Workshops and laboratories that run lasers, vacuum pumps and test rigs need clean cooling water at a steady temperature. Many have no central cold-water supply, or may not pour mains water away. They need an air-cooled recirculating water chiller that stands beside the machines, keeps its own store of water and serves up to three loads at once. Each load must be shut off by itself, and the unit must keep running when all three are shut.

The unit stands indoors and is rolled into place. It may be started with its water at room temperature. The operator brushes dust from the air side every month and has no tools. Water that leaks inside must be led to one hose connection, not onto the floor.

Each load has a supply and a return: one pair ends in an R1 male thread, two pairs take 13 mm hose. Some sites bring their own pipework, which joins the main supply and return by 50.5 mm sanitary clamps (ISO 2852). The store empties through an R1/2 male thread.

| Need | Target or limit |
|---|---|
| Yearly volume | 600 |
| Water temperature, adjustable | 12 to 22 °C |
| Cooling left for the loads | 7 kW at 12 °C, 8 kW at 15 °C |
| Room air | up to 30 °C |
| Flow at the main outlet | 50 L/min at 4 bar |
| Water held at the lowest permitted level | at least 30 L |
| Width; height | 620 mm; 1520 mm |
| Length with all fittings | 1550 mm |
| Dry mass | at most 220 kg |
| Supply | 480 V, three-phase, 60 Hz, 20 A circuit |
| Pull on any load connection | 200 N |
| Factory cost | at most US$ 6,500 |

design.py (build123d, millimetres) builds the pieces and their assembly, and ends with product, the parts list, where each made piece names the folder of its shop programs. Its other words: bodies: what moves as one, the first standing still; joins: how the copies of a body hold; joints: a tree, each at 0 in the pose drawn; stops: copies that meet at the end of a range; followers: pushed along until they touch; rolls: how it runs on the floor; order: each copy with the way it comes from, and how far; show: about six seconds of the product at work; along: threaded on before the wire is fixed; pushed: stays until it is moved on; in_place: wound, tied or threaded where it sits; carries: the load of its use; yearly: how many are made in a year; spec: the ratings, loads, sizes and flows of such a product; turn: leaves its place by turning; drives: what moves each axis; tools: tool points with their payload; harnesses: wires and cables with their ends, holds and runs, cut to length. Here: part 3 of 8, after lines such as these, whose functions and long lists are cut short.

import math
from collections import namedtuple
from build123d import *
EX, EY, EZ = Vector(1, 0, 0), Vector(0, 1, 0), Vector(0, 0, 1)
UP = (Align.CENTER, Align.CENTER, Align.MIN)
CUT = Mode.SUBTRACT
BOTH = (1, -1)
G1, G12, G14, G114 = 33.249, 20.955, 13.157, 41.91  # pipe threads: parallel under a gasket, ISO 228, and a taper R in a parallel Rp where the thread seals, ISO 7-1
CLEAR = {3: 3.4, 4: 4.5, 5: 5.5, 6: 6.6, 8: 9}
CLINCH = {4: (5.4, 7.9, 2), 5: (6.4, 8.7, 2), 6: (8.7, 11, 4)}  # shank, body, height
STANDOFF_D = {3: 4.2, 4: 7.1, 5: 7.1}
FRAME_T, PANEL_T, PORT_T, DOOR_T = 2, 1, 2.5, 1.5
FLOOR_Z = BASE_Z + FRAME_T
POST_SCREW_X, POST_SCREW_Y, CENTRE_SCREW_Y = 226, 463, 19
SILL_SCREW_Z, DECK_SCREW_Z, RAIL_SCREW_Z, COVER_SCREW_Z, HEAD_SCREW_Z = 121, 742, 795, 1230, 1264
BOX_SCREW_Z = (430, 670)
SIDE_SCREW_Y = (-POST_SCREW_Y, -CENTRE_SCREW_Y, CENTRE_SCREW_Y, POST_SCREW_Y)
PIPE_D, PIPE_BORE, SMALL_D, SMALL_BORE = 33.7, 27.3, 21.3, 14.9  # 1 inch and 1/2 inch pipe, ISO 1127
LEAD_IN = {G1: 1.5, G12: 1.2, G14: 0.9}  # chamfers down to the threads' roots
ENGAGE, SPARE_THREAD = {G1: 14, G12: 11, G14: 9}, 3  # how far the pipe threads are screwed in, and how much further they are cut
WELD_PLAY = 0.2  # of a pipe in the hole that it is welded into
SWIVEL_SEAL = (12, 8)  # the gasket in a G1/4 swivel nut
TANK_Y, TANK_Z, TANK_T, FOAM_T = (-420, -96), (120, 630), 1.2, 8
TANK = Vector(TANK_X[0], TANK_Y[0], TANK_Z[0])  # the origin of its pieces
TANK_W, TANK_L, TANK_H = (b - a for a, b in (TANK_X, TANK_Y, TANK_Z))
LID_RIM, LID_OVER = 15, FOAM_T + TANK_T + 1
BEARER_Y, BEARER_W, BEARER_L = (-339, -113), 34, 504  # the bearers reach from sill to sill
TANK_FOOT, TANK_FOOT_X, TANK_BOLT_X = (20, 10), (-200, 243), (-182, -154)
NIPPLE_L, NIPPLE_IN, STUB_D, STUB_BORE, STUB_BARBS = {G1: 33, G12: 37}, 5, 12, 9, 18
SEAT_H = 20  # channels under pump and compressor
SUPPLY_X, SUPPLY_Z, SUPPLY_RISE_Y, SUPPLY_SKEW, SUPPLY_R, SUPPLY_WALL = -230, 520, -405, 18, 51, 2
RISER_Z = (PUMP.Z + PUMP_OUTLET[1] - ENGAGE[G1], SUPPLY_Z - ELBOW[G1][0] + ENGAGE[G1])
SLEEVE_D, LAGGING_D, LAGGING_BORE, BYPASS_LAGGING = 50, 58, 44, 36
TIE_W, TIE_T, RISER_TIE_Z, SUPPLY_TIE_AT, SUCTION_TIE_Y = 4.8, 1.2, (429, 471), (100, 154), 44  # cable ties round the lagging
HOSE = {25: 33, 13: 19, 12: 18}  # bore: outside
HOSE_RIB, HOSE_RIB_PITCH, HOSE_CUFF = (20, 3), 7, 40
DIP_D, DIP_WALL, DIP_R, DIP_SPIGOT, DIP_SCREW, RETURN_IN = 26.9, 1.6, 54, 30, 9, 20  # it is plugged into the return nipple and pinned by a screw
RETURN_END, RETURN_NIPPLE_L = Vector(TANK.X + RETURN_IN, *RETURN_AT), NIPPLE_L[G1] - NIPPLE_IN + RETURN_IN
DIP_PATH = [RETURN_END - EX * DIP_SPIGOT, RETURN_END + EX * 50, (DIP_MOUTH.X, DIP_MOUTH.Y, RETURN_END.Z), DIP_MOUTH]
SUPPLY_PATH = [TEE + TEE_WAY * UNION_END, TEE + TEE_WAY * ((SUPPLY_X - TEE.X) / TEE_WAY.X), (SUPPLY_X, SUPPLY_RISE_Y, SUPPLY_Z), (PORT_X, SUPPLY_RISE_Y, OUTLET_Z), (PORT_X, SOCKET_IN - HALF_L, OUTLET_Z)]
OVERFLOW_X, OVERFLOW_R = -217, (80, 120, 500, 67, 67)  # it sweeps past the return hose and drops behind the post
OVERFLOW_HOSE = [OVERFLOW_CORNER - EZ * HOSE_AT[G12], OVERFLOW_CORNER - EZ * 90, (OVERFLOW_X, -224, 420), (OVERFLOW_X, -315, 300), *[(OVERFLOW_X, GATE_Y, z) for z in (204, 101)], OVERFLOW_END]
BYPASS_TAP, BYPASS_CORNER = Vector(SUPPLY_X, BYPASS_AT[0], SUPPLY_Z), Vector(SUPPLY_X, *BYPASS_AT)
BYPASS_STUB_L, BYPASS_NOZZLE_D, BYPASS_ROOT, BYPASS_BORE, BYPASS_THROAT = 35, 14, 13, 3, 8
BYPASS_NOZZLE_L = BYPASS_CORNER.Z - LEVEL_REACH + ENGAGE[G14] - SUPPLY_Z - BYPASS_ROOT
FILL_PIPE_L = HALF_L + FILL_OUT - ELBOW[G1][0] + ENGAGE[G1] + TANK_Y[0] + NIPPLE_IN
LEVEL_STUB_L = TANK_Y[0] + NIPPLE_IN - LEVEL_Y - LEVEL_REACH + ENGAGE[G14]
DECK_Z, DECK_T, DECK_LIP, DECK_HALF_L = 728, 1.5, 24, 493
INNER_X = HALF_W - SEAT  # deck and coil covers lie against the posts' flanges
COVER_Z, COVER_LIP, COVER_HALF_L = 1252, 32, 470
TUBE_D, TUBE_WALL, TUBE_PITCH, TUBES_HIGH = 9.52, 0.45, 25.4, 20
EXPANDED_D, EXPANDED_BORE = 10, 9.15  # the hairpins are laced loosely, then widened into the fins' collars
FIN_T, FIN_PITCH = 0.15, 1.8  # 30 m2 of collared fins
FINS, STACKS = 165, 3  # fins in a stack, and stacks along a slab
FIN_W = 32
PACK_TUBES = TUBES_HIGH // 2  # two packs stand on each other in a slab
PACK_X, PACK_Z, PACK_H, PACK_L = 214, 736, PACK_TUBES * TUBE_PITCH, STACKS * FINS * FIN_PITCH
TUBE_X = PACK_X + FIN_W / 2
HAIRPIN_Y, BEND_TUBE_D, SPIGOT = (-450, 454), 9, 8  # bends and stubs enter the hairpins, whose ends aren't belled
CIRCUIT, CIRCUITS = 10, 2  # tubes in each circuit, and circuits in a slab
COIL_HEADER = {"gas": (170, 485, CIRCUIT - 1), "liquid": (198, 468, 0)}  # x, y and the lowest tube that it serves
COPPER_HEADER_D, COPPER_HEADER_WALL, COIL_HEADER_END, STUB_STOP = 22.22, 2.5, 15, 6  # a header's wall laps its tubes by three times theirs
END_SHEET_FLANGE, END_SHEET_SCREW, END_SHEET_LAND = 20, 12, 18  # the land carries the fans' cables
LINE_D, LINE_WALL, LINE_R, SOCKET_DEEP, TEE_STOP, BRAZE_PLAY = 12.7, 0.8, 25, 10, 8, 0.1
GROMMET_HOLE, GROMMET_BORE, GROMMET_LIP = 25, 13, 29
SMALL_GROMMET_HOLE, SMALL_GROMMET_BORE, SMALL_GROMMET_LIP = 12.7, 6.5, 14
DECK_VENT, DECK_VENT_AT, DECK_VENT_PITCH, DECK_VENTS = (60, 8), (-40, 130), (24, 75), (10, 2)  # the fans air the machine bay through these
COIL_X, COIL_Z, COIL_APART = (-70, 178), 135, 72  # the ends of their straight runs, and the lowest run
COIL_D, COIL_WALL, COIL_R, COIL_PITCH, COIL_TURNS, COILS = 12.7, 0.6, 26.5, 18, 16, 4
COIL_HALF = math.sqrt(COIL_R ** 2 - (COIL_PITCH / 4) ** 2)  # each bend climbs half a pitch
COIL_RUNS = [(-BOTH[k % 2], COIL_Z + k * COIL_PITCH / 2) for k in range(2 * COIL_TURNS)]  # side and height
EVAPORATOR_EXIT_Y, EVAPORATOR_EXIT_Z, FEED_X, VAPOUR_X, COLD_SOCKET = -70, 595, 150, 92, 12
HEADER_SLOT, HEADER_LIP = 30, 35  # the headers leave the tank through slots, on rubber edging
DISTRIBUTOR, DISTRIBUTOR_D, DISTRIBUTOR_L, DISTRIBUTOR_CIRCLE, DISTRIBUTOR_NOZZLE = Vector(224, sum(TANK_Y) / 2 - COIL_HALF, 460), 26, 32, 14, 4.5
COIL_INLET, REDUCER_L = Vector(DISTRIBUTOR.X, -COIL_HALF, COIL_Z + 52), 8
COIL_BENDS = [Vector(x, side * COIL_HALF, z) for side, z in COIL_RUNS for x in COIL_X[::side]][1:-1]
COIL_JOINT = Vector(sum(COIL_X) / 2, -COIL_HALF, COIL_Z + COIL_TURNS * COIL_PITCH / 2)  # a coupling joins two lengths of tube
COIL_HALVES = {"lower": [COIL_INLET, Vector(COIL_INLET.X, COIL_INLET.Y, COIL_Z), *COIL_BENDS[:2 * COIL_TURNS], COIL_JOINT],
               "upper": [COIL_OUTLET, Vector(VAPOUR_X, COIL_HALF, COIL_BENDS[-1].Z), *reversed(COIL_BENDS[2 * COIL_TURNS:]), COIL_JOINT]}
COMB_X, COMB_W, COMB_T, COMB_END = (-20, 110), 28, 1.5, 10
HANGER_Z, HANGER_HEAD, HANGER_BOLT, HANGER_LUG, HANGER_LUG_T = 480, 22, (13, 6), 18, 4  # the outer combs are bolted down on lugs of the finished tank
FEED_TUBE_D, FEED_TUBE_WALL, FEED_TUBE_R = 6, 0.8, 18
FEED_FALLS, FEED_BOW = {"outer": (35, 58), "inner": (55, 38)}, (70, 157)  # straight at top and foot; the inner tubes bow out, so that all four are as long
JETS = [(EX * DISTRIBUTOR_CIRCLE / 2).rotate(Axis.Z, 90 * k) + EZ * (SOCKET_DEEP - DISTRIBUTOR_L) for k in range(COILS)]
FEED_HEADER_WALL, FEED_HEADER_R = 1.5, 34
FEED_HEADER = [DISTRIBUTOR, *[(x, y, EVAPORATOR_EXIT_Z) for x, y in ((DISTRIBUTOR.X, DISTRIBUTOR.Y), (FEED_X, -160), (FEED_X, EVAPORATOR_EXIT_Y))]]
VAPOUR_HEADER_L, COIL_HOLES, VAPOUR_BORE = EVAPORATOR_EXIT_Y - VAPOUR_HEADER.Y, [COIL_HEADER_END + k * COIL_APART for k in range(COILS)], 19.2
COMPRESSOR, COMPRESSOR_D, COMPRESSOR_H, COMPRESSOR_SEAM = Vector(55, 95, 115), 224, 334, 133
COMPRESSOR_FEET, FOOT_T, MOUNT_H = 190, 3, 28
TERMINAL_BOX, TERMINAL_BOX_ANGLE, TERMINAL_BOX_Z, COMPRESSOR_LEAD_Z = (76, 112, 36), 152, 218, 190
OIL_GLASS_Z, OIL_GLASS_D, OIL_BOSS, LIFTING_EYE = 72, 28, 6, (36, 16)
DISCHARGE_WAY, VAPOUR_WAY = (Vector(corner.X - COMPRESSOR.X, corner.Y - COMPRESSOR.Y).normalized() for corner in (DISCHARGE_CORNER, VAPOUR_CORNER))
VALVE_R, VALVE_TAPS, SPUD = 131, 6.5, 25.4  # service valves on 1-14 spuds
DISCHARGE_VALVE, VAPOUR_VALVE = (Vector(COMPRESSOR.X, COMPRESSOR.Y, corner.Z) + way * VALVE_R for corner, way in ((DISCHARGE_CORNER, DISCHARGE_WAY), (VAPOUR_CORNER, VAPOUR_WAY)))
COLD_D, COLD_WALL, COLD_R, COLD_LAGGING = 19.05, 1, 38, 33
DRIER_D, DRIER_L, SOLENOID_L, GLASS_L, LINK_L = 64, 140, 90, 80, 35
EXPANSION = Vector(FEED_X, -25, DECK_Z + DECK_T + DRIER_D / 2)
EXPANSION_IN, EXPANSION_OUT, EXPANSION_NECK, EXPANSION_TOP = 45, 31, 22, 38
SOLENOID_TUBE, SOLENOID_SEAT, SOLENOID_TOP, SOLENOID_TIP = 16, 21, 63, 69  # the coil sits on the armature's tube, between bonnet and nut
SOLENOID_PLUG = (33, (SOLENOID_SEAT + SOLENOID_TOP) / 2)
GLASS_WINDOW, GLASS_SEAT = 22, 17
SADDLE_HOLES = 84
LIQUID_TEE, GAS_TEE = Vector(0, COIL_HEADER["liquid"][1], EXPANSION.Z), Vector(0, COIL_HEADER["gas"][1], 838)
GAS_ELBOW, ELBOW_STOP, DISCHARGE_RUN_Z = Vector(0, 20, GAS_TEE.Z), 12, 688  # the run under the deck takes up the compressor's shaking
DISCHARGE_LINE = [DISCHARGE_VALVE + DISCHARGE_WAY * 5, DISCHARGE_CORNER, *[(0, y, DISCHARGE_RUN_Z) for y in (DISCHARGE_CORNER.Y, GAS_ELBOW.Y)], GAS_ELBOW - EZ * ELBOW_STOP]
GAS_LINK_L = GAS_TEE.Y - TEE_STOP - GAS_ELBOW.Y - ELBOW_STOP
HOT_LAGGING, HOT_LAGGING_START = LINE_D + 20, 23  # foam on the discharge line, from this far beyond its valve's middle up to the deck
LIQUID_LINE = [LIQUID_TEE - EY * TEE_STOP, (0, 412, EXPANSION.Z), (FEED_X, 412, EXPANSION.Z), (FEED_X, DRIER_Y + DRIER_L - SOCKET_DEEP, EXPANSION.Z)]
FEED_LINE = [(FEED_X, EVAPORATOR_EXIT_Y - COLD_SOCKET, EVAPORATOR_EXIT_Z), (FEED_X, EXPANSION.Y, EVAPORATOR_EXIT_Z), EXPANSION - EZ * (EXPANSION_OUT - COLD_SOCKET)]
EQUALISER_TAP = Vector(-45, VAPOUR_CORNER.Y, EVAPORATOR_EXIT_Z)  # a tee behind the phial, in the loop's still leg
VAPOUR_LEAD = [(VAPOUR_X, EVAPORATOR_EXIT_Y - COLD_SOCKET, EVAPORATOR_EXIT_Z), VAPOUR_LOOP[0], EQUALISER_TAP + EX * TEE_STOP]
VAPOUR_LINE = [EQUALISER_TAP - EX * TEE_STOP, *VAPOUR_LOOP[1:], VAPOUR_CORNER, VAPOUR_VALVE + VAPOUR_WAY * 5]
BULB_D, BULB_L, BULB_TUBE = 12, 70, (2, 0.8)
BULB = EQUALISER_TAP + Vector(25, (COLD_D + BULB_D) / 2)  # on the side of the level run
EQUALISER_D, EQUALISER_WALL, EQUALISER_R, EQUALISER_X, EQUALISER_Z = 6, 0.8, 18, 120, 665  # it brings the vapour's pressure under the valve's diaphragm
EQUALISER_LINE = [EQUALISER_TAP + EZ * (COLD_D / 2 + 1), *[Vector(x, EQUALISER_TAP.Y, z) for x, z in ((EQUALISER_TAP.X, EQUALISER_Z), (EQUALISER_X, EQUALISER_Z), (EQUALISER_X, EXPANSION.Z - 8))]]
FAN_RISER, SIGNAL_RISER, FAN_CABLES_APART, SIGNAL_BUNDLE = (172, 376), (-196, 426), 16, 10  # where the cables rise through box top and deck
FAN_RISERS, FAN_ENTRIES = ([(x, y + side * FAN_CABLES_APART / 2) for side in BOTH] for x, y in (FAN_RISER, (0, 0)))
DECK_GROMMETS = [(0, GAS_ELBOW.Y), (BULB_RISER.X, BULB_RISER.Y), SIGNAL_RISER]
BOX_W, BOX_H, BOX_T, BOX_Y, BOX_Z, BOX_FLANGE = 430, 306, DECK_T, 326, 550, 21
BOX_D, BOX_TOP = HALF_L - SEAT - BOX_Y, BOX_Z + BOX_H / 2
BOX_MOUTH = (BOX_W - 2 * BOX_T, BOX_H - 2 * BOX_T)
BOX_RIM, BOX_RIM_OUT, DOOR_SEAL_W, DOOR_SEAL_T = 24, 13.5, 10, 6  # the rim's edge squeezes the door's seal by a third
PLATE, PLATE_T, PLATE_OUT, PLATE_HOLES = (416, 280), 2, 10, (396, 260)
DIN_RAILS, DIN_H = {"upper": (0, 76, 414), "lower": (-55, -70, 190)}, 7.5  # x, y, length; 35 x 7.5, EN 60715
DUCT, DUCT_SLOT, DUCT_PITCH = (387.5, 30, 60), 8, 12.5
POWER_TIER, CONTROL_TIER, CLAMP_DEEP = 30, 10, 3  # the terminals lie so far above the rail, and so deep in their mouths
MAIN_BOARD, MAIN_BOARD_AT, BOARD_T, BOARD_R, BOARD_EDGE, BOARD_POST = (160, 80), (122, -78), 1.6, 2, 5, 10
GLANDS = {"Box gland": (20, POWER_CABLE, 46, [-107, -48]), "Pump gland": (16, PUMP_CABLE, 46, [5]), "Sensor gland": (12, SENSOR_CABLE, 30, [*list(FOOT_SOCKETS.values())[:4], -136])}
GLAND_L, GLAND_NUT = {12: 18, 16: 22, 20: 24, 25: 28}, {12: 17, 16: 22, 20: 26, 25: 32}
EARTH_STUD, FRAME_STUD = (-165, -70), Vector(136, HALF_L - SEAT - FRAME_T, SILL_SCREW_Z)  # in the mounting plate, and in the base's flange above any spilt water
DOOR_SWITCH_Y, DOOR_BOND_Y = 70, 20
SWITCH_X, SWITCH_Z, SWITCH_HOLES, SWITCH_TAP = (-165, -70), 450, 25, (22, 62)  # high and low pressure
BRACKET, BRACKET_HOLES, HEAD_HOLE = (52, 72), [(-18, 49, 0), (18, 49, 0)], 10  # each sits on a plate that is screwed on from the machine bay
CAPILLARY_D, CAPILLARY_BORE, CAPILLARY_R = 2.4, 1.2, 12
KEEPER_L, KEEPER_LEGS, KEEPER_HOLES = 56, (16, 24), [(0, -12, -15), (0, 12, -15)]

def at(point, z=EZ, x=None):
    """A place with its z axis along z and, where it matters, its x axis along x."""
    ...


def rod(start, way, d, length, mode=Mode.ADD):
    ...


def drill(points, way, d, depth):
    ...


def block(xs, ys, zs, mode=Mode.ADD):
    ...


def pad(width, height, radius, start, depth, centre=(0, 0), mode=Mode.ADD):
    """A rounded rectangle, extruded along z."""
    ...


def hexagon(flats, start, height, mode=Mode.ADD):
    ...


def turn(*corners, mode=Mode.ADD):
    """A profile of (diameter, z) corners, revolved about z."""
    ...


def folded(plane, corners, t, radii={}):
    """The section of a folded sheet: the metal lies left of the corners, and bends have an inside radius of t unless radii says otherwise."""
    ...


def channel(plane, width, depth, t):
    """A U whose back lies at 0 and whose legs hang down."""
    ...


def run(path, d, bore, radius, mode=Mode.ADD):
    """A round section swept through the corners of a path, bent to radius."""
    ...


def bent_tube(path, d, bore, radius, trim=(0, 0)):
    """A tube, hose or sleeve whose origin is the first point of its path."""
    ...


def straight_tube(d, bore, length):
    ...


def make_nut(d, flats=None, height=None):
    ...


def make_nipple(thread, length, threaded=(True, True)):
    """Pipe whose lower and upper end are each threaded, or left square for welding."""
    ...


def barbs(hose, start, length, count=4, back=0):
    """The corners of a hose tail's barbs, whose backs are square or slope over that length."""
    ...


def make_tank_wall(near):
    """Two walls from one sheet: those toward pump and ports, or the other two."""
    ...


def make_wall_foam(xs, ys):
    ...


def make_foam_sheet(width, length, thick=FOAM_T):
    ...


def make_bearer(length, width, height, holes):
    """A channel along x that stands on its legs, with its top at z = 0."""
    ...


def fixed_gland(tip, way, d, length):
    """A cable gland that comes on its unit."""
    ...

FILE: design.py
def make_supply_pipe():
    with BuildPart() as pipe:
        add(bent_tube(SUPPLY_PATH, PIPE_D, PIPE_D - 2 * SUPPLY_WALL, SUPPLY_R))
        drill([BYPASS_TAP - SUPPLY_PATH[0]], EZ, BYPASS_NOZZLE_D + WELD_PLAY, PIPE_D)
    return pipe.part


def make_supply_sleeve():
    with BuildPart() as sleeve:
        add(bent_tube(SUPPLY_PATH, SLEEVE_D, PIPE_D, SUPPLY_R, (10, 2)))
        drill([BYPASS_TAP - SUPPLY_PATH[0]], EZ, BYPASS_NOZZLE_D + 4, PIPE_D)
    return sleeve.part


def make_bypass_lagging():
    """About the elbow's corner, with room for its nut and the hose clips."""
    foot, end = EZ * (SUPPLY_Z + SLEEVE_D / 2 - BYPASS_CORNER.Z), EX * (TANK.X - FOAM_T - SUPPLY_X)
    with BuildPart() as lagging:
        run([foot, (0, 0, 0), end], BYPASS_LAGGING, 0, BYPASS_LAGGING / 2 + 1)
        drill([foot], EZ, 20, -foot.Z)
        drill([end], -EX, HOSE[12], end.X + 5)
        drill([clip.position - BYPASS_CORNER - EX * 5 for clip in BYPASS_CLIPS], EX, HOSE[12] + 13, 10)
    return lagging.part


def make_cable_tie(d):
    """Drawn round lagging of that diameter, with its head toward +x."""
    with BuildPart() as tie:
        Cylinder(d / 2 + TIE_T, TIE_W)
        with Locations((d / 2 + 2, 0)):
            Box(6, 7, TIE_W + 3)
        Hole(d / 2)
    return tie.part


def make_overflow_hose():
    path = [Vector(point) - OVERFLOW_HOSE[0] for point in OVERFLOW_HOSE]
    with BuildLine() as line:
        FilletPolyline(*path, radius=OVERFLOW_R)
    way = line.wire()
    shares = [along / way.length for along in range(HOSE_CUFF, int(way.length) - HOSE_CUFF, HOSE_RIB_PITCH)]
    with BuildPart() as tube:
        run(path, HOSE[13], 0, OVERFLOW_R)
        with Locations(*[at(way @ share, way % share) for share in shares]):
            Cylinder(HOSE_RIB[0] / 2, HOSE_RIB[1])
        run(path, 13, 0, OVERFLOW_R, CUT)
    return tube.part


def make_hose(path, bore, radius):
    return bent_tube(path, HOSE[bore], bore, radius)


# ---------------------------------------------------------------- the pieces that these shapes give

def make_near_tank_wall():
    return make_tank_wall(near=True)


def make_far_tank_wall():
    return make_tank_wall(near=False)


def make_tank_nipple():
    return make_nipple(G1, NIPPLE_L[G1], (True, False))


def make_return_nipple():
    """Tapped toward +x for the screw that pins the dip pipe."""
    with BuildPart() as nipple:
        add(make_nipple(G1, RETURN_NIPPLE_L, (True, False)))
        drill([(0, 0, RETURN_NIPPLE_L - DIP_SCREW)], EX, 5, PIPE_D)
    return nipple.part


def make_small_nipple():
    return make_nipple(G12, NIPPLE_L[G12], (True, False))


def make_valve_nipple():
    return make_nipple(G12, NIPPLE_L[G12])


def make_fill_pipe():
    return make_nipple(G1, FILL_PIPE_L, (False, True))


def make_dip_pipe():
    with BuildPart() as pipe:
        add(bent_tube(DIP_PATH, DIP_D, DIP_D - 2 * DIP_WALL, DIP_R))
        drill([EX * (DIP_SPIGOT - DIP_SCREW)], EZ, CLEAR[5], DIP_D)
    return pipe.part


def make_level_stub():
    return make_nipple(G14, LEVEL_STUB_L, (False, True))


def make_bypass_stub():
    with BuildPart() as stub:
        turn((STUB_BORE, 0), (STUB_D, 0), *barbs(STUB_D, BYPASS_STUB_L - STUB_BARBS, STUB_BARBS, 3), (STUB_BORE, BYPASS_STUB_L))
    return stub.part


def make_near_foam():
    return make_wall_foam((-FOAM_T, 0), (-FOAM_T, TANK_L + FOAM_T))


def make_far_foam():
    return make_wall_foam((TANK_W, TANK_W + FOAM_T), (-FOAM_T, TANK_L + FOAM_T))


def make_front_foam():
    return make_wall_foam((0, TANK_W), (-FOAM_T, 0))


def make_back_foam():
    return make_wall_foam((0, TANK_W), (TANK_L, TANK_L + FOAM_T))


def make_floor_foam():
    return make_foam_sheet(TANK_W, BEARER_Y[1] - BEARER_Y[0] - TANK_FOOT[0] - 6)


def make_floor_foam_strip():
    return make_foam_sheet(TANK_W, 68)


def make_lid_foam():
    return make_foam_sheet(TANK_W + 2 * LID_OVER, TANK_L + 2 * LID_OVER)


def make_riser():
    return make_nipple(G1, RISER_Z[1] - RISER_Z[0])


def make_bypass_nozzle():
    """Its throat lies at the welded end; the other has a flat face for the elbow's gasket."""
    length, lead, bore = BYPASS_NOZZLE_L, LEAD_IN[G14], SWIVEL_SEAL[1]
    land = length - ENGAGE[G14] - SPARE_THREAD
    with BuildPart() as nozzle:
        turn((BYPASS_BORE, 0), (BYPASS_NOZZLE_D, 0), (BYPASS_NOZZLE_D, land - 3), (G14, land - 2), (G14, length - lead), (G14 - 2 * lead, length), (bore, length), (bore, BYPASS_THROAT), (BYPASS_BORE, BYPASS_THROAT))
    return nozzle.part


# ---------------------------------------------------------------- condenser

def tube_at(k):
    """Where a tube lies, from the pack's inner lower corner."""
    return FIN_W / 2, (k + 0.5) * TUBE_PITCH


def make_fin_pack():
    """Fins stacked along z; a drawn collar round each tube and a flange at top and bottom reach the next fin."""
    with BuildPart() as pack:
        with BuildSketch(Plane.YZ):
            Rectangle(PACK_H, FINS * FIN_PITCH, align=Align.MIN)
            with Locations(*[(FIN_T, FIN_T + k * FIN_PITCH) for k in range(FINS)]):
                Rectangle(PACK_H - 2 * FIN_T, FIN_PITCH - FIN_T, align=Align.MIN, mode=CUT)
        extrude(amount=FIN_W)
        for d, mode in ((EXPANDED_D + 2 * FIN_T, Mode.ADD), (EXPANDED_D, CUT)):
            with BuildSketch(), Locations(*[tube_at(k) for k in range(PACK_TUBES)]):
                Circle(d / 2)
            extrude(amount=FINS * FIN_PITCH, mode=mode, clean=False)
    return pack.part


def make_u_tube(d, leg):
    """The open ends lie at y = 0, one on the origin and one along x."""
    with BuildPart() as tube:
        with BuildLine() as line:
            Line((0, 0), (0, leg))
            JernArc((0, leg), (0, 1), TUBE_PITCH / 2, -180)
            Line((TUBE_PITCH, leg), (TUBE_PITCH, 0))
        with BuildSketch(Plane.XZ):
            Circle(d / 2)
            Circle(d / 2 - TUBE_WALL, mode=CUT)
        sweep(path=line.line)
    return tube.part


def make_end_sheet():
    """In the fin pack's axes, with z = 0 on the last fin; it serves the other end upside down."""
    low, high, clear = DECK_Z + DECK_T - PACK_Z, COVER_Z - DECK_T - PACK_Z, COVER_LIP + 1
    with BuildPart() as sheet:
        extrude(folded(Plane.YZ, [(low, END_SHEET_FLANGE), (low, 0), (high, 0), (high, END_SHEET_FLANGE)], DECK_T), FIN_W + 2, EX)
        extrude(folded(Plane.XZ.offset(-low - clear), [(-END_SHEET_LAND, 0), (INNER_X - PACK_X, 0), (INNER_X - PACK_X, END_SHEET_FLANGE)], DECK_T), high - low - 2 * clear, EY)
        drill([(*tube_at(k), 0) for k in range(TUBES_HIGH)], EZ, EXPANDED_D, DECK_T)
        for y, way in ((low, EY), (high, -EY)):
            drill([(FIN_W / 2, y, END_SHEET_SCREW)], way, 3.3, DECK_T)
    return sheet.part


def make_coil_cover():
    inner = PACK_X - 4 - INNER_X
    with BuildPart() as cover:
        extrude(folded(Plane.XZ, [(0, -COVER_LIP), (0, 0), (inner, 0), (inner, -16)], DECK_T), COVER_HALF_L, both=True)
        drill([(0, y, COVER_SCREW_Z - COVER_Z) for y in SIDE_SCREW_Y], -EX, CLINCH[5][0], DECK_T)
        drill([(TUBE_X - INNER_X, side * (PACK_L / 2 + END_SHEET_SCREW), 0) for side in BOTH], -EZ, CLEAR[4], DECK_T)
    return cover.part


def make_deck():
    with BuildPart() as deck:
        for plane, half, other in ((Plane.XZ, INNER_X, DECK_HALF_L), (Plane.YZ, DECK_HALF_L, INNER_X)):
            extrude(folded(plane, [(-half, DECK_LIP), (-half, 0), (half, 0), (half, DECK_LIP)], DECK_T), other - 2 * DECK_T, both=True)
        for side in BOTH:
            drill([(side * INNER_X, y, DECK_SCREW_Z - DECK_Z) for y in SIDE_SCREW_Y], -side * EX, CLINCH[5][0], DECK_T)
        with BuildSketch():
            with Locations(*DECK_GROMMETS):
                Circle(GROMMET_HOLE / 2)
            with Locations(*FAN_RISERS, (EQUALISER_X, EQUALISER_TAP.Y)):  # the valve just above holds the equaliser line clear of the edge
                Circle(SMALL_GROMMET_HOLE / 2)
            with Locations((EXPANSION.X, EXPANSION.Y)):
                Circle(COLD_LAGGING / 2 + 1)
            with Locations(*[(screw.position.X, screw.position.Y) for screw in COIL_SCREWS[:4]]):
                Circle(CLEAR[4] / 2)
            with Locations(*[(screw.position.X, screw.position.Y) for screw in SADDLE_SCREWS]):
                Circle(3.3 / 2)
            with Locations(DECK_VENT_AT), GridLocations(*DECK_VENT_PITCH, *DECK_VENTS):
                SlotOverall(*DECK_VENT, rotation=90)
        extrude(amount=DECK_T, mode=CUT)
    return deck.part


def header_levels(kind):
    """The height of a condenser header's foot, and from there those of its stubs and of its branch, and its length."""
    stubs = [PACK_Z + tube_at(COIL_HEADER[kind][2] + k * CIRCUIT)[1] for k in range(CIRCUITS)]
    branch = {"gas": GAS_TEE, "liquid": LIQUID_TEE}[kind].Z
    foot = min(branch, *stubs) - COIL_HEADER_END
    return foot, [z - foot for z in stubs], branch - foot, stubs[-1] + COIL_HEADER_END - foot


def make_condenser_header(kind):
    """Along z, with the holes for its stubs toward +x and that for its branch toward -x."""
    _, stubs, branch, length = header_levels(kind)
    with BuildPart() as header:
        add(straight_tube(COPPER_HEADER_D, COPPER_HEADER_D - 2 * COPPER_HEADER_WALL, length))
        drill([(0, 0, z) for z in stubs], EX, BEND_TUBE_D + BRAZE_PLAY, COPPER_HEADER_D)
        drill([(0, 0, branch)], -EX, LINE_D + BRAZE_PLAY, COPPER_HEADER_D)
    return header.part


def stub_path(kind):
    """Out of the hairpin along y, then toward -x."""
    x, y, _ = COIL_HEADER[kind]
    out = y - HAIRPIN_Y[1] + SPIGOT
    return [(0, 0, 0), (0, out, 0), (x + STUB_STOP - TUBE_X, out, 0)]


def make_header_stub(kind):
    return bent_tube(stub_path(kind), BEND_TUBE_D, BEND_TUBE_D - 2 * TUBE_WALL, TUBE_PITCH / 2)


def make_link(length):
    return straight_tube(LINE_D, LINE_D - 2 * LINE_WALL, length)


def make_header_branch(kind):
    return make_link(COIL_HEADER[kind][0] - STUB_STOP - TEE_STOP)


def make_line(path):
    return bent_tube(path, LINE_D, LINE_D - 2 * LINE_WALL, LINE_R)


def make_cold_line(path):
    return bent_tube(path, COLD_D, COLD_D - 2 * COLD_WALL, COLD_R)


def make_copper_cap():
    """z = 0 lies on the tube's end."""
    with BuildPart() as cap:
        rod((0, 0, 1), -EZ, COPPER_HEADER_D + 2, 9)
        fillet(cap.edges().group_by(Axis.Z)[-1], 1)
        drill([(0, 0, 0)], -EZ, COPPER_HEADER_D + BRAZE_PLAY, 8)
    return cap.part


def make_copper_tee():
    """The run lies along x, and the branch points to -y."""
    reach = TEE_STOP + SOCKET_DEEP
    with BuildPart() as tee:
        rod(EX * -reach, EX, LINE_D + 2.3, 2 * reach)
        rod((0, 0, 0), -EY, LINE_D + 2, reach)
        drill([EX * -reach], EX, 11.5, 2 * reach)
        drill([(0, 0, 0)], -EY, 11, reach)
        for way in (EX, -EX, -EY):
            drill([way * TEE_STOP], way, LINE_D + BRAZE_PLAY, SOCKET_DEEP)
    return tee.part


def make_equaliser_tee():
    """The run lies along x, and the narrow branch points up."""
    reach, seat = TEE_STOP + COLD_SOCKET, EQUALISER_LINE[0] - EQUALISER_TAP
    with BuildPart() as tee:
        rod(EX * -reach, EX, COLD_D + 2.3, 2 * reach)
        rod((0, 0, 0), EZ, EQUALISER_D + 2, seat.Z + SOCKET_DEEP)
        drill([EX * -reach], EX, COLD_D - 2 * COLD_WALL, 2 * reach)
        drill([(0, 0, 0)], EZ, EQUALISER_D - 2 * EQUALISER_WALL, reach)
        drill([EX * -reach, EX * TEE_STOP], EX, COLD_D + BRAZE_PLAY, COLD_SOCKET)
        drill([seat], EZ, EQUALISER_D + BRAZE_PLAY, SOCKET_DEEP)
    return tee.part


def make_copper_elbow():
    reach = ELBOW_STOP + SOCKET_DEEP
    with BuildPart() as elbow:
        run([EX * reach, (0, 0, 0), EZ * reach], LINE_D + 2, 11, 11)
        for way in (EX, EZ):
            drill([way * ELBOW_STOP], way, LINE_D + BRAZE_PLAY, SOCKET_DEEP)
    return elbow.part


def make_grommet(t, hole=GROMMET_HOLE, bore=GROMMET_BORE, lip=GROMMET_LIP):
    face = (hole + lip) / 2
    with BuildPart() as grommet:
        turn((bore, -2.5), (face, -2.5), (lip, 0), (hole, 0), (hole, t), (lip, t), (face, t + 2.5), (bore, t + 2.5))
    return grommet.part


def make_slot_edging():
    """Pushed over the sheet's edge, round the foot of a slot."""
    with BuildPart() as edging:
        with BuildSketch(Plane.XZ), Locations((HEADER_LIP / 2, 0)):
            for d, wide, mode in ((COPPER_HEADER_D, TANK_T + 5, Mode.ADD), (HEADER_SLOT, TANK_T, CUT)):
                Rectangle((HEADER_LIP - d) / 2, wide, align=(Align.MAX, Align.CENTER), mode=mode)
        revolve(axis=Axis.Z, revolution_arc=180)
    return edging.part


def make_small_grommet(t):
    return make_grommet(t, SMALL_GROMMET_HOLE, SMALL_GROMMET_BORE, SMALL_GROMMET_LIP)


# ---------------------------------------------------------------- liquid line: z runs against the flow, y is up

def line_sockets(length):
    Hole(4)
    drill([(0, 0, 0), (0, 0, length - SOCKET_DEEP)], EZ, LINE_D + BRAZE_PLAY, SOCKET_DEEP)


def make_drier():
    with BuildPart() as drier:
        rod((0, 0, 18), EZ, DRIER_D, DRIER_L - 36)
        fillet(drier.edges().filter_by(GeomType.CIRCLE), 16)
        Cylinder(7.5, DRIER_L, align=UP)
        line_sockets(DRIER_L)
    return drier.part


def make_drier_saddle():
    """About the drier's axis."""
    r = DRIER_D / 2
    with BuildPart() as saddle:
        with BuildSketch():
            with Locations((0, -r)):
                SlotCenterToCenter(2 * r, DRIER_D + 2, rotation=90)
                Rectangle(SADDLE_HOLES + 14, 2)
                SlotCenterToCenter(2 * r, DRIER_D, rotation=90, mode=CUT)
                Rectangle(2 * SADDLE_HOLES, 4 * r, align=(Align.CENTER, Align.MAX), mode=CUT)
        extrude(amount=10, both=True)
        drill([(side * SADDLE_HOLES / 2, -r, 0) for side in BOTH], EY, CLEAR[4], 1)
    return saddle.part


def make_solenoid_valve():
    middle = SOLENOID_L / 2
    with BuildPart() as valve:
        Cylinder(7.5, SOLENOID_L, align=UP)
        pad(28, 28, 4, middle - 20, 40)
        rod((0, 0, middle), EY, SOLENOID_TUBE, SOLENOID_TIP)
        rod((0, 0, middle), EY, 26, SOLENOID_SEAT)  # bonnet
        line_sockets(SOLENOID_L)
    return valve.part


def make_solenoid_coil():
    """With its square plug."""
    middle = SOLENOID_L / 2
    with BuildPart() as coil:
        pad(40, SOLENOID_TOP - SOLENOID_SEAT, 5, middle - 22, 44, (0, SOLENOID_PLUG[1]))
        pad(28, 28, 3, middle - 14, 28, SOLENOID_PLUG)
        drill([(0, 0, middle)], EY, SOLENOID_TUBE + 0.2, SOLENOID_TOP)
    return coil.part


def make_sight_glass():
    with BuildPart() as glass:
        Cylinder(7.5, GLASS_L, align=UP)
        pad(22, 22, 3, GLASS_L / 2 - 17, 34)
        rod((0, 8, GLASS_L / 2), EY, 30, 14)
        drill([(0, GLASS_SEAT, GLASS_L / 2)], EY, GLASS_WINDOW, 5)
        drill([(0, 0, GLASS_L / 2)], EY, 16, GLASS_SEAT)
        line_sockets(GLASS_L)
    return glass.part


def make_window(d, t):
    with BuildPart() as window:
        Cylinder(d / 2, t, align=UP)
    return window.part

def make_expansion_valve():
    """An angle body: in along z and out downward, with the equaliser's socket beside it."""
    socket = (in_liquid_line(EXPANSION.Y).inverse() * Pos(EQUALISER_LINE[-1])).position
    stub = [(9, 10, socket.Z), (socket.X, 10, socket.Z), socket - EY * SOCKET_DEEP]
    with BuildPart() as valve:
        pad(24, 36, 3, -13, 26)
        Cylinder(7.5, EXPANSION_IN, align=UP)
        rod((0, 0, 0), -EY, 22, EXPANSION_OUT)
        rod((0, 0, 0), EY, 16, EXPANSION_NECK)
        hexagon(17, -28, 15)  # cap over the superheat screw
        run(stub, EQUALISER_D + 2, EQUALISER_D - 2, 10)
        drill([(0, 0, 0)], EZ, 8, EXPANSION_IN)
        drill([(0, 6, 0)], -EY, 12, 40)
        drill([EZ * EXPANSION_IN], -EZ, LINE_D + BRAZE_PLAY, SOCKET_DEEP)
        drill([EY * -EXPANSION_OUT], EY, COLD_D + BRAZE_PLAY, COLD_SOCKET)
        drill([socket], -EY, EQUALISER_D + BRAZE_PLAY, SOCKET_DEEP)
    return valve.part


def make_expansion_head():
    """The diaphragm's capsule, about z."""
    low, high = EXPANSION_NECK, EXPANSION_TOP
    with BuildPart() as head:
        turn((0, low), (20, low), (40, low + 4), (45, low + 4), (45, low + 6), (40, low + 6), (12, high - 5), (6, high - 5), (6, high), (0, high))
    return head.part


def make_bulb():
    with BuildPart() as bulb:
        Cylinder(BULB_D / 2, BULB_L, align=UP)
        fillet(bulb.edges().filter_by(GeomType.CIRCLE), 3)
    return bulb.part


def round_bulb(grow, length, mode=Mode.ADD):
    """The outline of bulb and suction line together."""
    with BuildSketch() as outline:
        Circle(BULB_D / 2 + grow)
        with Locations((0, -(COLD_D + BULB_D) / 2)):
            Circle(COLD_D / 2 + grow)
        Rectangle(BULB_D + 2 * grow - 0.2, BULB_D, align=(Align.CENTER, Align.MAX))
    extrude(outline.sketch, length, EZ, mode=mode)


def make_bulb_wrap(inner, outer, length):
    with BuildPart() as wrap:
        round_bulb(outer, length)
        round_bulb(inner, length, CUT)
    return wrap.part


def make_vapour_lagging():
    """It swells over the bulb."""
    bulb, tap = (point - Vector(VAPOUR_LEAD[0]) for point in (BULB, EQUALISER_TAP))
    tee = tap - EX * (TEE_STOP + COLD_SOCKET)
    with BuildPart() as lagging:
        add(bent_tube(VAPOUR_LEAD[:-1] + VAPOUR_LINE[1:], COLD_LAGGING, COLD_D, COLD_R, (13, 12)))
        rod(bulb - EX * 4, EX, BULB_D + 12, BULB_L + 7)
        drill([tee], EX, COLD_D + 2.5, bulb.X + BULB_L + 1.5 - tee.X)
        drill([bulb], EX, BULB_D + 2, BULB_L + 1)
        drill([bulb], EX, BULB_TUBE[0] + 2, 2 * BULB_L)
        drill([tap], EZ, EQUALISER_D + 3, COLD_LAGGING)
    return lagging.part


# ---------------------------------------------------------------- evaporator

def make_evaporator_coil(half):
    """From its upright end, by straight runs and half turns about y = 0, to the coupling."""
    points = COIL_HALVES[half]
    with BuildPart() as coil:
        with BuildLine() as line:
            FilletPolyline(*points[:3], radius=COIL_R)
            for k, (start, end) in enumerate(zip(points[2:], points[3:])):
                Line(start, end) if k % 2 else ThreePointArc(start, (start + end) / 2 + EX * math.copysign(COIL_R, start.X - COIL_JOINT.X), end)
        with BuildSketch(Plane(points[0])):
            Circle(COIL_D / 2)
            Circle(COIL_D / 2 - COIL_WALL, mode=CUT)
        sweep(path=line.line)
    return coil.part


def make_vapour_header():
    """Along z from its capped end, with the coils' holes toward +x."""
    with BuildPart() as header:
        add(straight_tube(COPPER_HEADER_D, COPPER_HEADER_D - 2 * COPPER_HEADER_WALL, VAPOUR_HEADER_L))
        drill([(0, 0, z) for z in COIL_HOLES], EX, COIL_D + BRAZE_PLAY, COPPER_HEADER_D)
        drill([(0, 0, VAPOUR_HEADER_L)], -EZ, VAPOUR_BORE, COLD_SOCKET)
    return header.part


def make_distributor():
    """z = 0 lies on the end of the tube that feeds it from above; a nozzle mixes liquid and vapour before they are shared out."""
    with BuildPart() as body:
        rod(EZ * SOCKET_DEEP, -EZ, DISTRIBUTOR_D, SOCKET_DEEP + DISTRIBUTOR_L)
        drill([(0, 0, 0)], EZ, COPPER_HEADER_D + BRAZE_PLAY, SOCKET_DEEP)
        turn((0, 0), (DISTRIBUTOR_NOZZLE, 0), (DISTRIBUTOR_NOZZLE, -3), (20, -3), (20, -14), (0, -9), mode=CUT)
        drill(JETS, EZ, FEED_TUBE_D - 2 * FEED_TUBE_WALL, 14)
        drill(JETS, -EZ, FEED_TUBE_D + BRAZE_PLAY, SOCKET_DEEP)
    return body.part


def make_coil_reducer():
    """z = 0 lies on the coil's end."""
    wide, narrow = COIL_D + BRAZE_PLAY, FEED_TUBE_D + BRAZE_PLAY
    inside = [(wide, -SOCKET_DEEP), (wide, 0), (narrow, REDUCER_L), (narrow, REDUCER_L + SOCKET_DEEP)]
    with BuildPart() as reducer:
        turn(*inside, *[(d + 2 * COIL_WALL, z) for d, z in reversed(inside)])
    return reducer.part


def feed_tube_path(kind):
    """About the distributor: down from a jet, aslant, and down into its coil."""
    outer, (top, foot) = kind == "outer", FEED_FALLS[kind]
    jet, end = JETS[outer], Vector(0, (outer + 0.5) * COIL_APART, COIL_INLET.Z + REDUCER_L - DISTRIBUTOR.Z)
    bow = [] if outer else [Vector(0, FEED_BOW[0], jet.Z - FEED_BOW[1])]
    return [jet, jet - EZ * top, *bow, end + EZ * foot, end]


def make_feed_tube(kind):
    return bent_tube(feed_tube_path(kind), FEED_TUBE_D, FEED_TUBE_D - 2 * FEED_TUBE_WALL, FEED_TUBE_R)


def comb(top):
    """A strip that stands between two coils, notched for the runs of both."""
    block((0, COMB_T), (-COMB_W / 2, COMB_W / 2), (COIL_Z - COMB_END, top))
    with BuildSketch(Plane.YZ) as notches:
        with Locations(*[(side * (COIL_HALF - (COIL_APART + COIL_D) / 2), z) for side, z in COIL_RUNS]):
            SlotCenterToCenter(COIL_D, COIL_D + 2 * BRAZE_PLAY)
    extrude(notches.sketch, COMB_T, EX, mode=CUT)


def make_coil_spacer():
    with BuildPart() as spacer:
        comb(COIL_BENDS[-1].Z + COMB_END)
    return spacer.part


def make_coil_hanger():
    """An outer comb with a folded head, whose slot serves both walls."""
    neck = HANGER_Z - COMB_END
    with BuildPart() as hanger:
        comb(neck)
        extrude(folded(Plane.XZ, [(COMB_T, neck), (COMB_T, HANGER_Z), (HANGER_HEAD, HANGER_Z)], COMB_T), COMB_W / 2, both=True)
        with BuildSketch(Plane.XY.offset(HANGER_Z)), Locations((HANGER_BOLT[0], 0)):
            SlotCenterToCenter(2 * HANGER_BOLT[1] + 3, CLEAR[5], rotation=90)
        extrude(amount=COMB_T, mode=CUT)
    return hanger.part


# ---------------------------------------------------------------- compressor

def make_compressor_shell():
    """Hermetic shell on its foot plate, with the stator and bearing housing inside."""
    with BuildPart() as shell:
        for less, mode in ((0, Mode.ADD), (3, CUT)):
            r, low, high = COMPRESSOR_D / 2 - less, FOOT_T + less, COMPRESSOR_H - less
            with BuildSketch(Plane.XZ) as profile:
                Polygon((0, low), (r, low), (r, high - 14), (20, high), (0, high), align=None)
                fillet(profile.vertices().group_by(Axis.X)[-1], 55 - less)
            revolve(axis=Axis.Z, mode=mode)
        turn((COMPRESSOR_D - 2, COMPRESSOR_SEAM - 10), (COMPRESSOR_D + 7, COMPRESSOR_SEAM - 6), (COMPRESSOR_D + 7, COMPRESSOR_SEAM + 8), (COMPRESSOR_D - 2, COMPRESSOR_SEAM + 14))
        with BuildSketch():
            Circle(COMPRESSOR_D / 2 - 15)
            for angle in (45, 135):
                SlotCenterToCenter(COMPRESSOR_FEET * math.sqrt(2), 42, rotation=angle)
            with GridLocations(COMPRESSOR_FEET, COMPRESSOR_FEET, 2, 2):
                Circle(9.5, mode=CUT)
        extrude(amount=FOOT_T)
        turn((0, FOOT_T), (100, FOOT_T), (100, 30), (165, 50), (165, 165), (120, 185), (120, 270), (28.1, 270), (28.1, 160.1), (89, 160.1), (89, 54.9), (28.1, 54.9), (28.1, 20), (0, 20))
        with BuildSketch(Plane.XZ), Locations((0, COMPRESSOR_H + LIFTING_EYE[1] / 2 + 2)):
            Circle(LIFTING_EYE[0] / 2)
            Circle(LIFTING_EYE[1] / 2, mode=CUT)
            split(bisect_by=Plane.XZ.offset(1.5 - COMPRESSOR_H), keep=Keep.BOTTOM)
        extrude(amount=FOOT_T / 2, both=True)
        rod((COMPRESSOR_D / 2 + OIL_BOSS, 0, OIL_GLASS_Z), -EX, OIL_GLASS_D + 4, OIL_BOSS + 2)
        for valve, way in ((DISCHARGE_VALVE, DISCHARGE_WAY), (VAPOUR_VALVE, VAPOUR_WAY)):
            rod(valve - COMPRESSOR - way * 7, -way, SPUD, 14.5)
            drill([valve - COMPRESSOR], -way, 16, 25)
    return shell.part


def make_compressor_terminal_box():
    """Along z from the shell's axis: a moulded base, its lid and the cable's gland."""
    wide, high, deep = TERMINAL_BOX
    face = COMPRESSOR_D / 2 + deep
    with BuildPart() as box:
        pad(wide, high, 10, face - 18, 18)
        fillet(box.edges().group_by(Axis.Z)[-1], 5)
        pad(wide - 4, high - 4, 8, face - deep - 10, deep)
        fixed_gland((TERMINAL_BOX_AT.inverse() * Pos(COMPRESSOR + COMPRESSOR_LEAD)).position, -EZ, 21, 17)
        Cylinder(COMPRESSOR_D / 2, 2 * high, rotation=(90, 0, 0), mode=CUT)
    return box.part


def make_oil_glass():
    with BuildPart() as plug:
        hexagon(OIL_GLASS_D, 0, 8)
        drill([(0, 0, 4)], EZ, GLASS_WINDOW, 4)
    return plug.part


def make_compressor_crank():
    with BuildPart() as crank:
        turn((0, 20.1), (28, 20.1), (28, 55), (88, 55), (88, 160), (28, 160), (28, 272), (0, 272))
        rod((11, 0, 272), EZ, 40, 20)  # the eccentric; piston and valves are left out
    return crank.part


def make_compressor_mount():
    seat = COMPRESSOR.Z - FLOOR_Z - SEAT_H
    with BuildPart() as mount:
        turn((11, 0), (36, 0), (32, seat), (19, seat), (19, seat + FOOT_T), (24, seat + FOOT_T), (20, MOUNT_H), (11, MOUNT_H))
    return mount.part


def make_service_valve(line):
    """z points away from the compressor, y is up: swivel nut, line socket, two taps, and the caps of spindle and charging port."""
    with BuildPart() as valve:
        hexagon(30, -17, 12)
        pad(26, 26, 2, -5, 20)
        rod((0, 0, 4), EX, 16, 38)
        rod((0, 0, 4), -EX, 11, 28)
        for side in BOTH:
            rod((side * VALVE_TAPS, 0, 0), EY, 8, 24)
        drill([(0, 0, -17)], EZ, SPUD, 10)
        drill([(0, 0, -7)], EZ, 17, 11)
        Hole(line / 2 - 1)
        drill([(0, 0, 5)], EZ, line + BRAZE_PLAY, SOCKET_DEEP)
        drill([(side * VALVE_TAPS, 0, 0) for side in BOTH], EY, CAPILLARY_D + BRAZE_PLAY, 24)
    return valve.part


def make_valve_lagging(hand):
    """One half of the foam round the discharge valve, in its axes; it slides on along x, and the capillaries leave through the top."""
    with BuildPart() as lagging:
        pad(82, 55, 10, -14, HOT_LAGGING_START + 14, (5, 4.5))
        hexagon(30, -17, 12, CUT)
        pad(26, 26, 2, -5, 20, mode=CUT)
        rod((0, 0, 4), EX, 16, 38, CUT)
        rod((0, 0, 4), -EX, 11, 28, CUT)
        rod((0, 0, 14), EZ, LINE_D, 20, CUT)
        for side in BOTH:
            rod((side * VALVE_TAPS, 0, 0), EY, 8, 24, CUT)
            rod((side * VALVE_TAPS, 0, 0), EY, CAPILLARY_D + 1, 40, CUT)
        for wide, high in ((8.4, 24), (CAPILLARY_D + 1.6, 40)):  # slots let taps and capillaries in from the joint
            block((-VALVE_TAPS, VALVE_TAPS), (0, high), (-wide / 2, wide / 2), CUT)
        block((0, -hand * 60), (-60, 60), (-60, 60), CUT)
    return lagging.part


# ---------------------------------------------------------------- the pieces that these shapes give

def make_coil_foam_strip():
    return make_foam_sheet(20, PACK_L - 2, COIL_SEAL_H)


def make_hairpin():
    """As it lies in the fins, with its legs widened."""
    leg, bore = HAIRPIN_Y[1] - HAIRPIN_Y[0], TUBE_D - 2 * TUBE_WALL
    with BuildPart() as widened:
        turn((EXPANDED_BORE, 0), (EXPANDED_D, 0), (EXPANDED_D, leg - 3), (TUBE_D, leg - 1), (bore, leg - 1), (EXPANDED_BORE, leg - 3))
    with BuildPart() as hairpin:
        add(Pos(0, leg - 1) * make_u_tube(TUBE_D, 1))
        with Locations(*[at((x, 0, 0), EY, EX) for x in (0, TUBE_PITCH)]):
            add(widened.part)
    return hairpin.part


def make_return_bend():
    return make_u_tube(BEND_TUBE_D, SPIGOT + 1)


def make_gas_header():
    return make_condenser_header("gas")


def make_liquid_header():
    return make_condenser_header("liquid")


def make_gas_stub():
    return make_header_stub("gas")


def make_liquid_stub():
    return make_header_stub("liquid")


def make_gas_branch():
    return make_header_branch("gas")


def make_liquid_branch():
    return make_header_branch("liquid")


def make_gas_link():
    return make_link(GAS_LINK_L)


def make_liquid_line():
    return make_line(LIQUID_LINE)


def make_liquid_link():
    return make_link(LINK_L)


def make_lower_evaporator_coil():
    return make_evaporator_coil("lower")


def make_upper_evaporator_coil():
    return make_evaporator_coil("upper")


def make_feed_header():
    return bent_tube(FEED_HEADER, COPPER_HEADER_D, COPPER_HEADER_D - 2 * FEED_HEADER_WALL, FEED_HEADER_R)


def make_inner_feed_tube():
    return make_feed_tube("inner")


def make_outer_feed_tube():
    return make_feed_tube("outer")


def make_feed_line():
    return make_cold_line(FEED_LINE)


def make_vapour_lead():
    return make_cold_line(VAPOUR_LEAD)


def make_vapour_line():
    return make_cold_line(VAPOUR_LINE)


def make_equaliser_line():
    return bent_tube(EQUALISER_LINE, EQUALISER_D, EQUALISER_D - 2 * EQUALISER_WALL, EQUALISER_R)


def make_discharge_line():
    return make_line(DISCHARGE_LINE)


def make_compressor_bearer():
    return make_bearer(BEARER_L, 44, SEAT_H, [(COMPRESSOR.X + side * COMPRESSOR_FEET / 2, 0, 0) for side in BOTH])


# ---------------------------------------------------------------- electrical box: z = 0 on its back, z toward the door, y up

def make_box_wrapper():
    side = [(BOX_W / 2, 0), (BOX_W / 2, BOX_D - BOX_T), (BOX_W / 2 + BOX_FLANGE, BOX_D - BOX_T)]
    with BuildPart() as wrapper:
        extrude(folded(Plane.XZ, [*[(-x, z) for x, z in reversed(side)], *side], BOX_T), BOX_H / 2 - BOX_T, both=True)
        drill([(hand * POST_SCREW_X, z - BOX_Z, BOX_D) for hand in BOTH for z in BOX_SCREW_Z], -EZ, CLINCH[5][0], BOX_T)
        drill([hole.position for hole in GridLocations(*PLATE_HOLES, 2, 2)], EZ, STANDOFF_D[4], BOX_T)
        drill([(hand * SWITCH_HOLES / 2 - x, SWITCH_Z - BOX_Z, 0) for x in SWITCH_X for hand in BOTH], EZ, HEAD_HOLE, BOX_T)
        for screws, d in ((BRACKET_SCREWS, CLINCH[4][0]), (CLIP_POSTS, STANDOFF_D[4])):
            drill([(-screw.position.X, screw.position.Z - BOX_Z, 0) for screw in screws], EZ, d, BOX_T)
        drill([(-BOX_W / 2, DOOR_SWITCH_Y, BOX_D - back) for back in (20, 40)], EX, CLEAR[4], BOX_T)
        drill([(BOX.inverse() * screw).position for screw in KEEPER_SCREWS], EX, CLEAR[4], BOX_T)
    return wrapper.part


def box_end():
    """Top and bottom: the outer face lies at y = 0."""
    block((-BOX_W / 2, BOX_W / 2), (0, BOX_T), (0, BOX_D - 2 * BOX_T))


def make_box_bottom():
    with BuildPart() as bottom:
        box_end()
        for thread, _, out, xs in GLANDS.values():
            drill([(x, 0, out) for x in xs], EY, thread + 0.3, BOX_T)
    return bottom.part


def make_box_rim():
    """One half of the rim that is welded into the box's mouth."""
    with BuildPart() as rim:
        extrude(channel(Plane.XY, BOX_MOUTH[0], BOX_MOUTH[1] / 2, BOX_T), BOX_RIM, EZ)
    return rim.part


def make_lock_keeper():
    """x = 0 lies on the box's side; the tongue bears on the face at z = 0."""
    with BuildPart() as keeper:
        extrude(folded(Plane.XZ, [(KEEPER_LEGS[0], FRAME_T), (0, FRAME_T), (0, -KEEPER_LEGS[1])], FRAME_T), KEEPER_L / 2, both=True)
        drill(KEEPER_HOLES, EX, CLINCH[4][0], FRAME_T)
    return keeper.part


def make_box_top():
    with BuildPart() as top:
        box_end()
        for risers, hole in (([SIGNAL_RISER], GROMMET_HOLE), (FAN_RISERS, SMALL_GROMMET_HOLE)):
            drill([(x, 0, y - BOX_Y) for x, y in risers], EY, hole, BOX_T)
    return top.part


def rail_holes(x, y, length):
    return [(x + side * (length / 2 - 20), y, 0) for side in BOTH]


def board_holes(size, centre=(0, 0)):
    """At the corners; the main board, whose terminals are pushed on, has a fifth in its middle."""
    places = [(x, y) for x in BOTH for y in BOTH] + [(0, 0)] * (size == MAIN_BOARD)
    return [(centre[0] + x * (size[0] / 2 - BOARD_EDGE), centre[1] + y * (size[1] / 2 - BOARD_EDGE), 0) for x, y in places]


def make_mounting_plate():
    with BuildPart() as plate:
        pad(*PLATE, 4, 0, PLATE_T)
        pad(16, 14, 3, 0, PLATE_T, (PLATE[0] / 2, DOOR_BOND_Y), CUT)  # it passes the door's bonding stud on its way in
        with GridLocations(*PLATE_HOLES, 2, 2):
            Hole(CLEAR[4] / 2)
        drill([hole for rail in (*DIN_RAILS.values(), (0, 0, DUCT[0])) for hole in rail_holes(*rail)], EZ, CLINCH[4][0], PLATE_T)
        drill(board_holes(MAIN_BOARD, MAIN_BOARD_AT), EZ, STANDOFF_D[3], PLATE_T)
        drill([(*EARTH_STUD, 0)], EZ, 6, PLATE_T)
    return plate.part


def make_din_rail(length):
    with BuildPart() as rail:
        extrude(folded(Plane.YZ, [(-17.5, 6.5), (-13.5, 6.5), (-13.5, 0), (13.5, 0), (13.5, 6.5), (17.5, 6.5)], 1), length / 2, both=True)
        drill(rail_holes(0, 0, length), EZ, CLEAR[4], 1)
    return rail.part


def clamp_mouths(gear, row):
    """Where the wires enter that row of terminals."""
    side, tier, poles = gear.rows[row]
    return [Vector((k - (poles - 1) / 2) * gear.wide / 3, side * gear.high / 2, tier) for k in range(poles)]


def make_rail_device(gear, toggle=False):
    """z = 0 lies on the rail's face; each terminal has a mouth for its wire and a well down to its screw."""
    wide, high, deep, nose, shoulder, rows = gear
    with BuildPart() as device:
        block((-wide / 2, wide / 2), (-high / 2, high / 2), (-5.5, shoulder))
        block((-wide / 2, wide / 2), (-nose / 2, nose / 2), (shoulder, deep))
        block((-wide, wide), (-16.8, 16.8), (-5.5, 0), CUT)
        block((-wide, wide), (-17.5, 17.5), (-1, 0), CUT)
        for row, (side, tier, _) in rows.items():
            mouth = 4.5 if tier != POWER_TIER else min(wide / 4, 8)
            with Locations(*clamp_mouths(gear, row)):
                Box(mouth, 2 * CLAMP_DEEP, 8, mode=CUT)
                with Locations((0, -side * 4, shoulder - tier)):
                    Cylinder(0.4 * mouth, 8, mode=CUT)
        if toggle:
            pad(wide - 8, 8, 2, deep, 9, (0, 6))
    return device.part


def make_duct():
    length, wide, high = DUCT
    with BuildPart() as duct:
        Box(length, wide, high, align=UP)
        block((-length, length), (1.5 - wide / 2, wide / 2 - 1.5), (1.5, high), CUT)
        with Locations((0, 0, 10)), GridLocations(DUCT_PITCH, 0, round(length / DUCT_PITCH), 1):
            Box(DUCT_SLOT, wide, high, align=UP, mode=CUT)
        drill(rail_holes(0, 0, length), EZ, CLEAR[4], 1.5)
    return duct.part


def make_duct_lid():
    with BuildPart() as lid:
        block((-DUCT[0] / 2, DUCT[0] / 2), (-DUCT[1] / 2 - 1.2, DUCT[1] / 2 + 1.2), (-5, 1.5))
        block((-DUCT[0], DUCT[0]), (-DUCT[1] / 2, DUCT[1] / 2), (-5, 0), CUT)
    return lid.part


def make_board(size, t):
    with BuildPart() as board:
        pad(*size, BOARD_R, 0, t)
        drill(board_holes(size), EZ, 3.2, t)
    return board.part


def make_gland(thread, cable):
    length = GLAND_L[thread]
    with BuildPart() as gland:
        turn((0, -9), (thread, -9), (thread, 8), (thread + 3, 8), (thread + 3, length - 4), (cable + 4, length), (0, length))
        hexagon(thread + 4, 0, 5)
        hexagon(thread + 4, 8, length / 2 - 4)
        Hole(cable / 2)
    return gland.part


def make_gland_nut(thread):
    return make_nut(thread, GLAND_NUT[thread], 5)
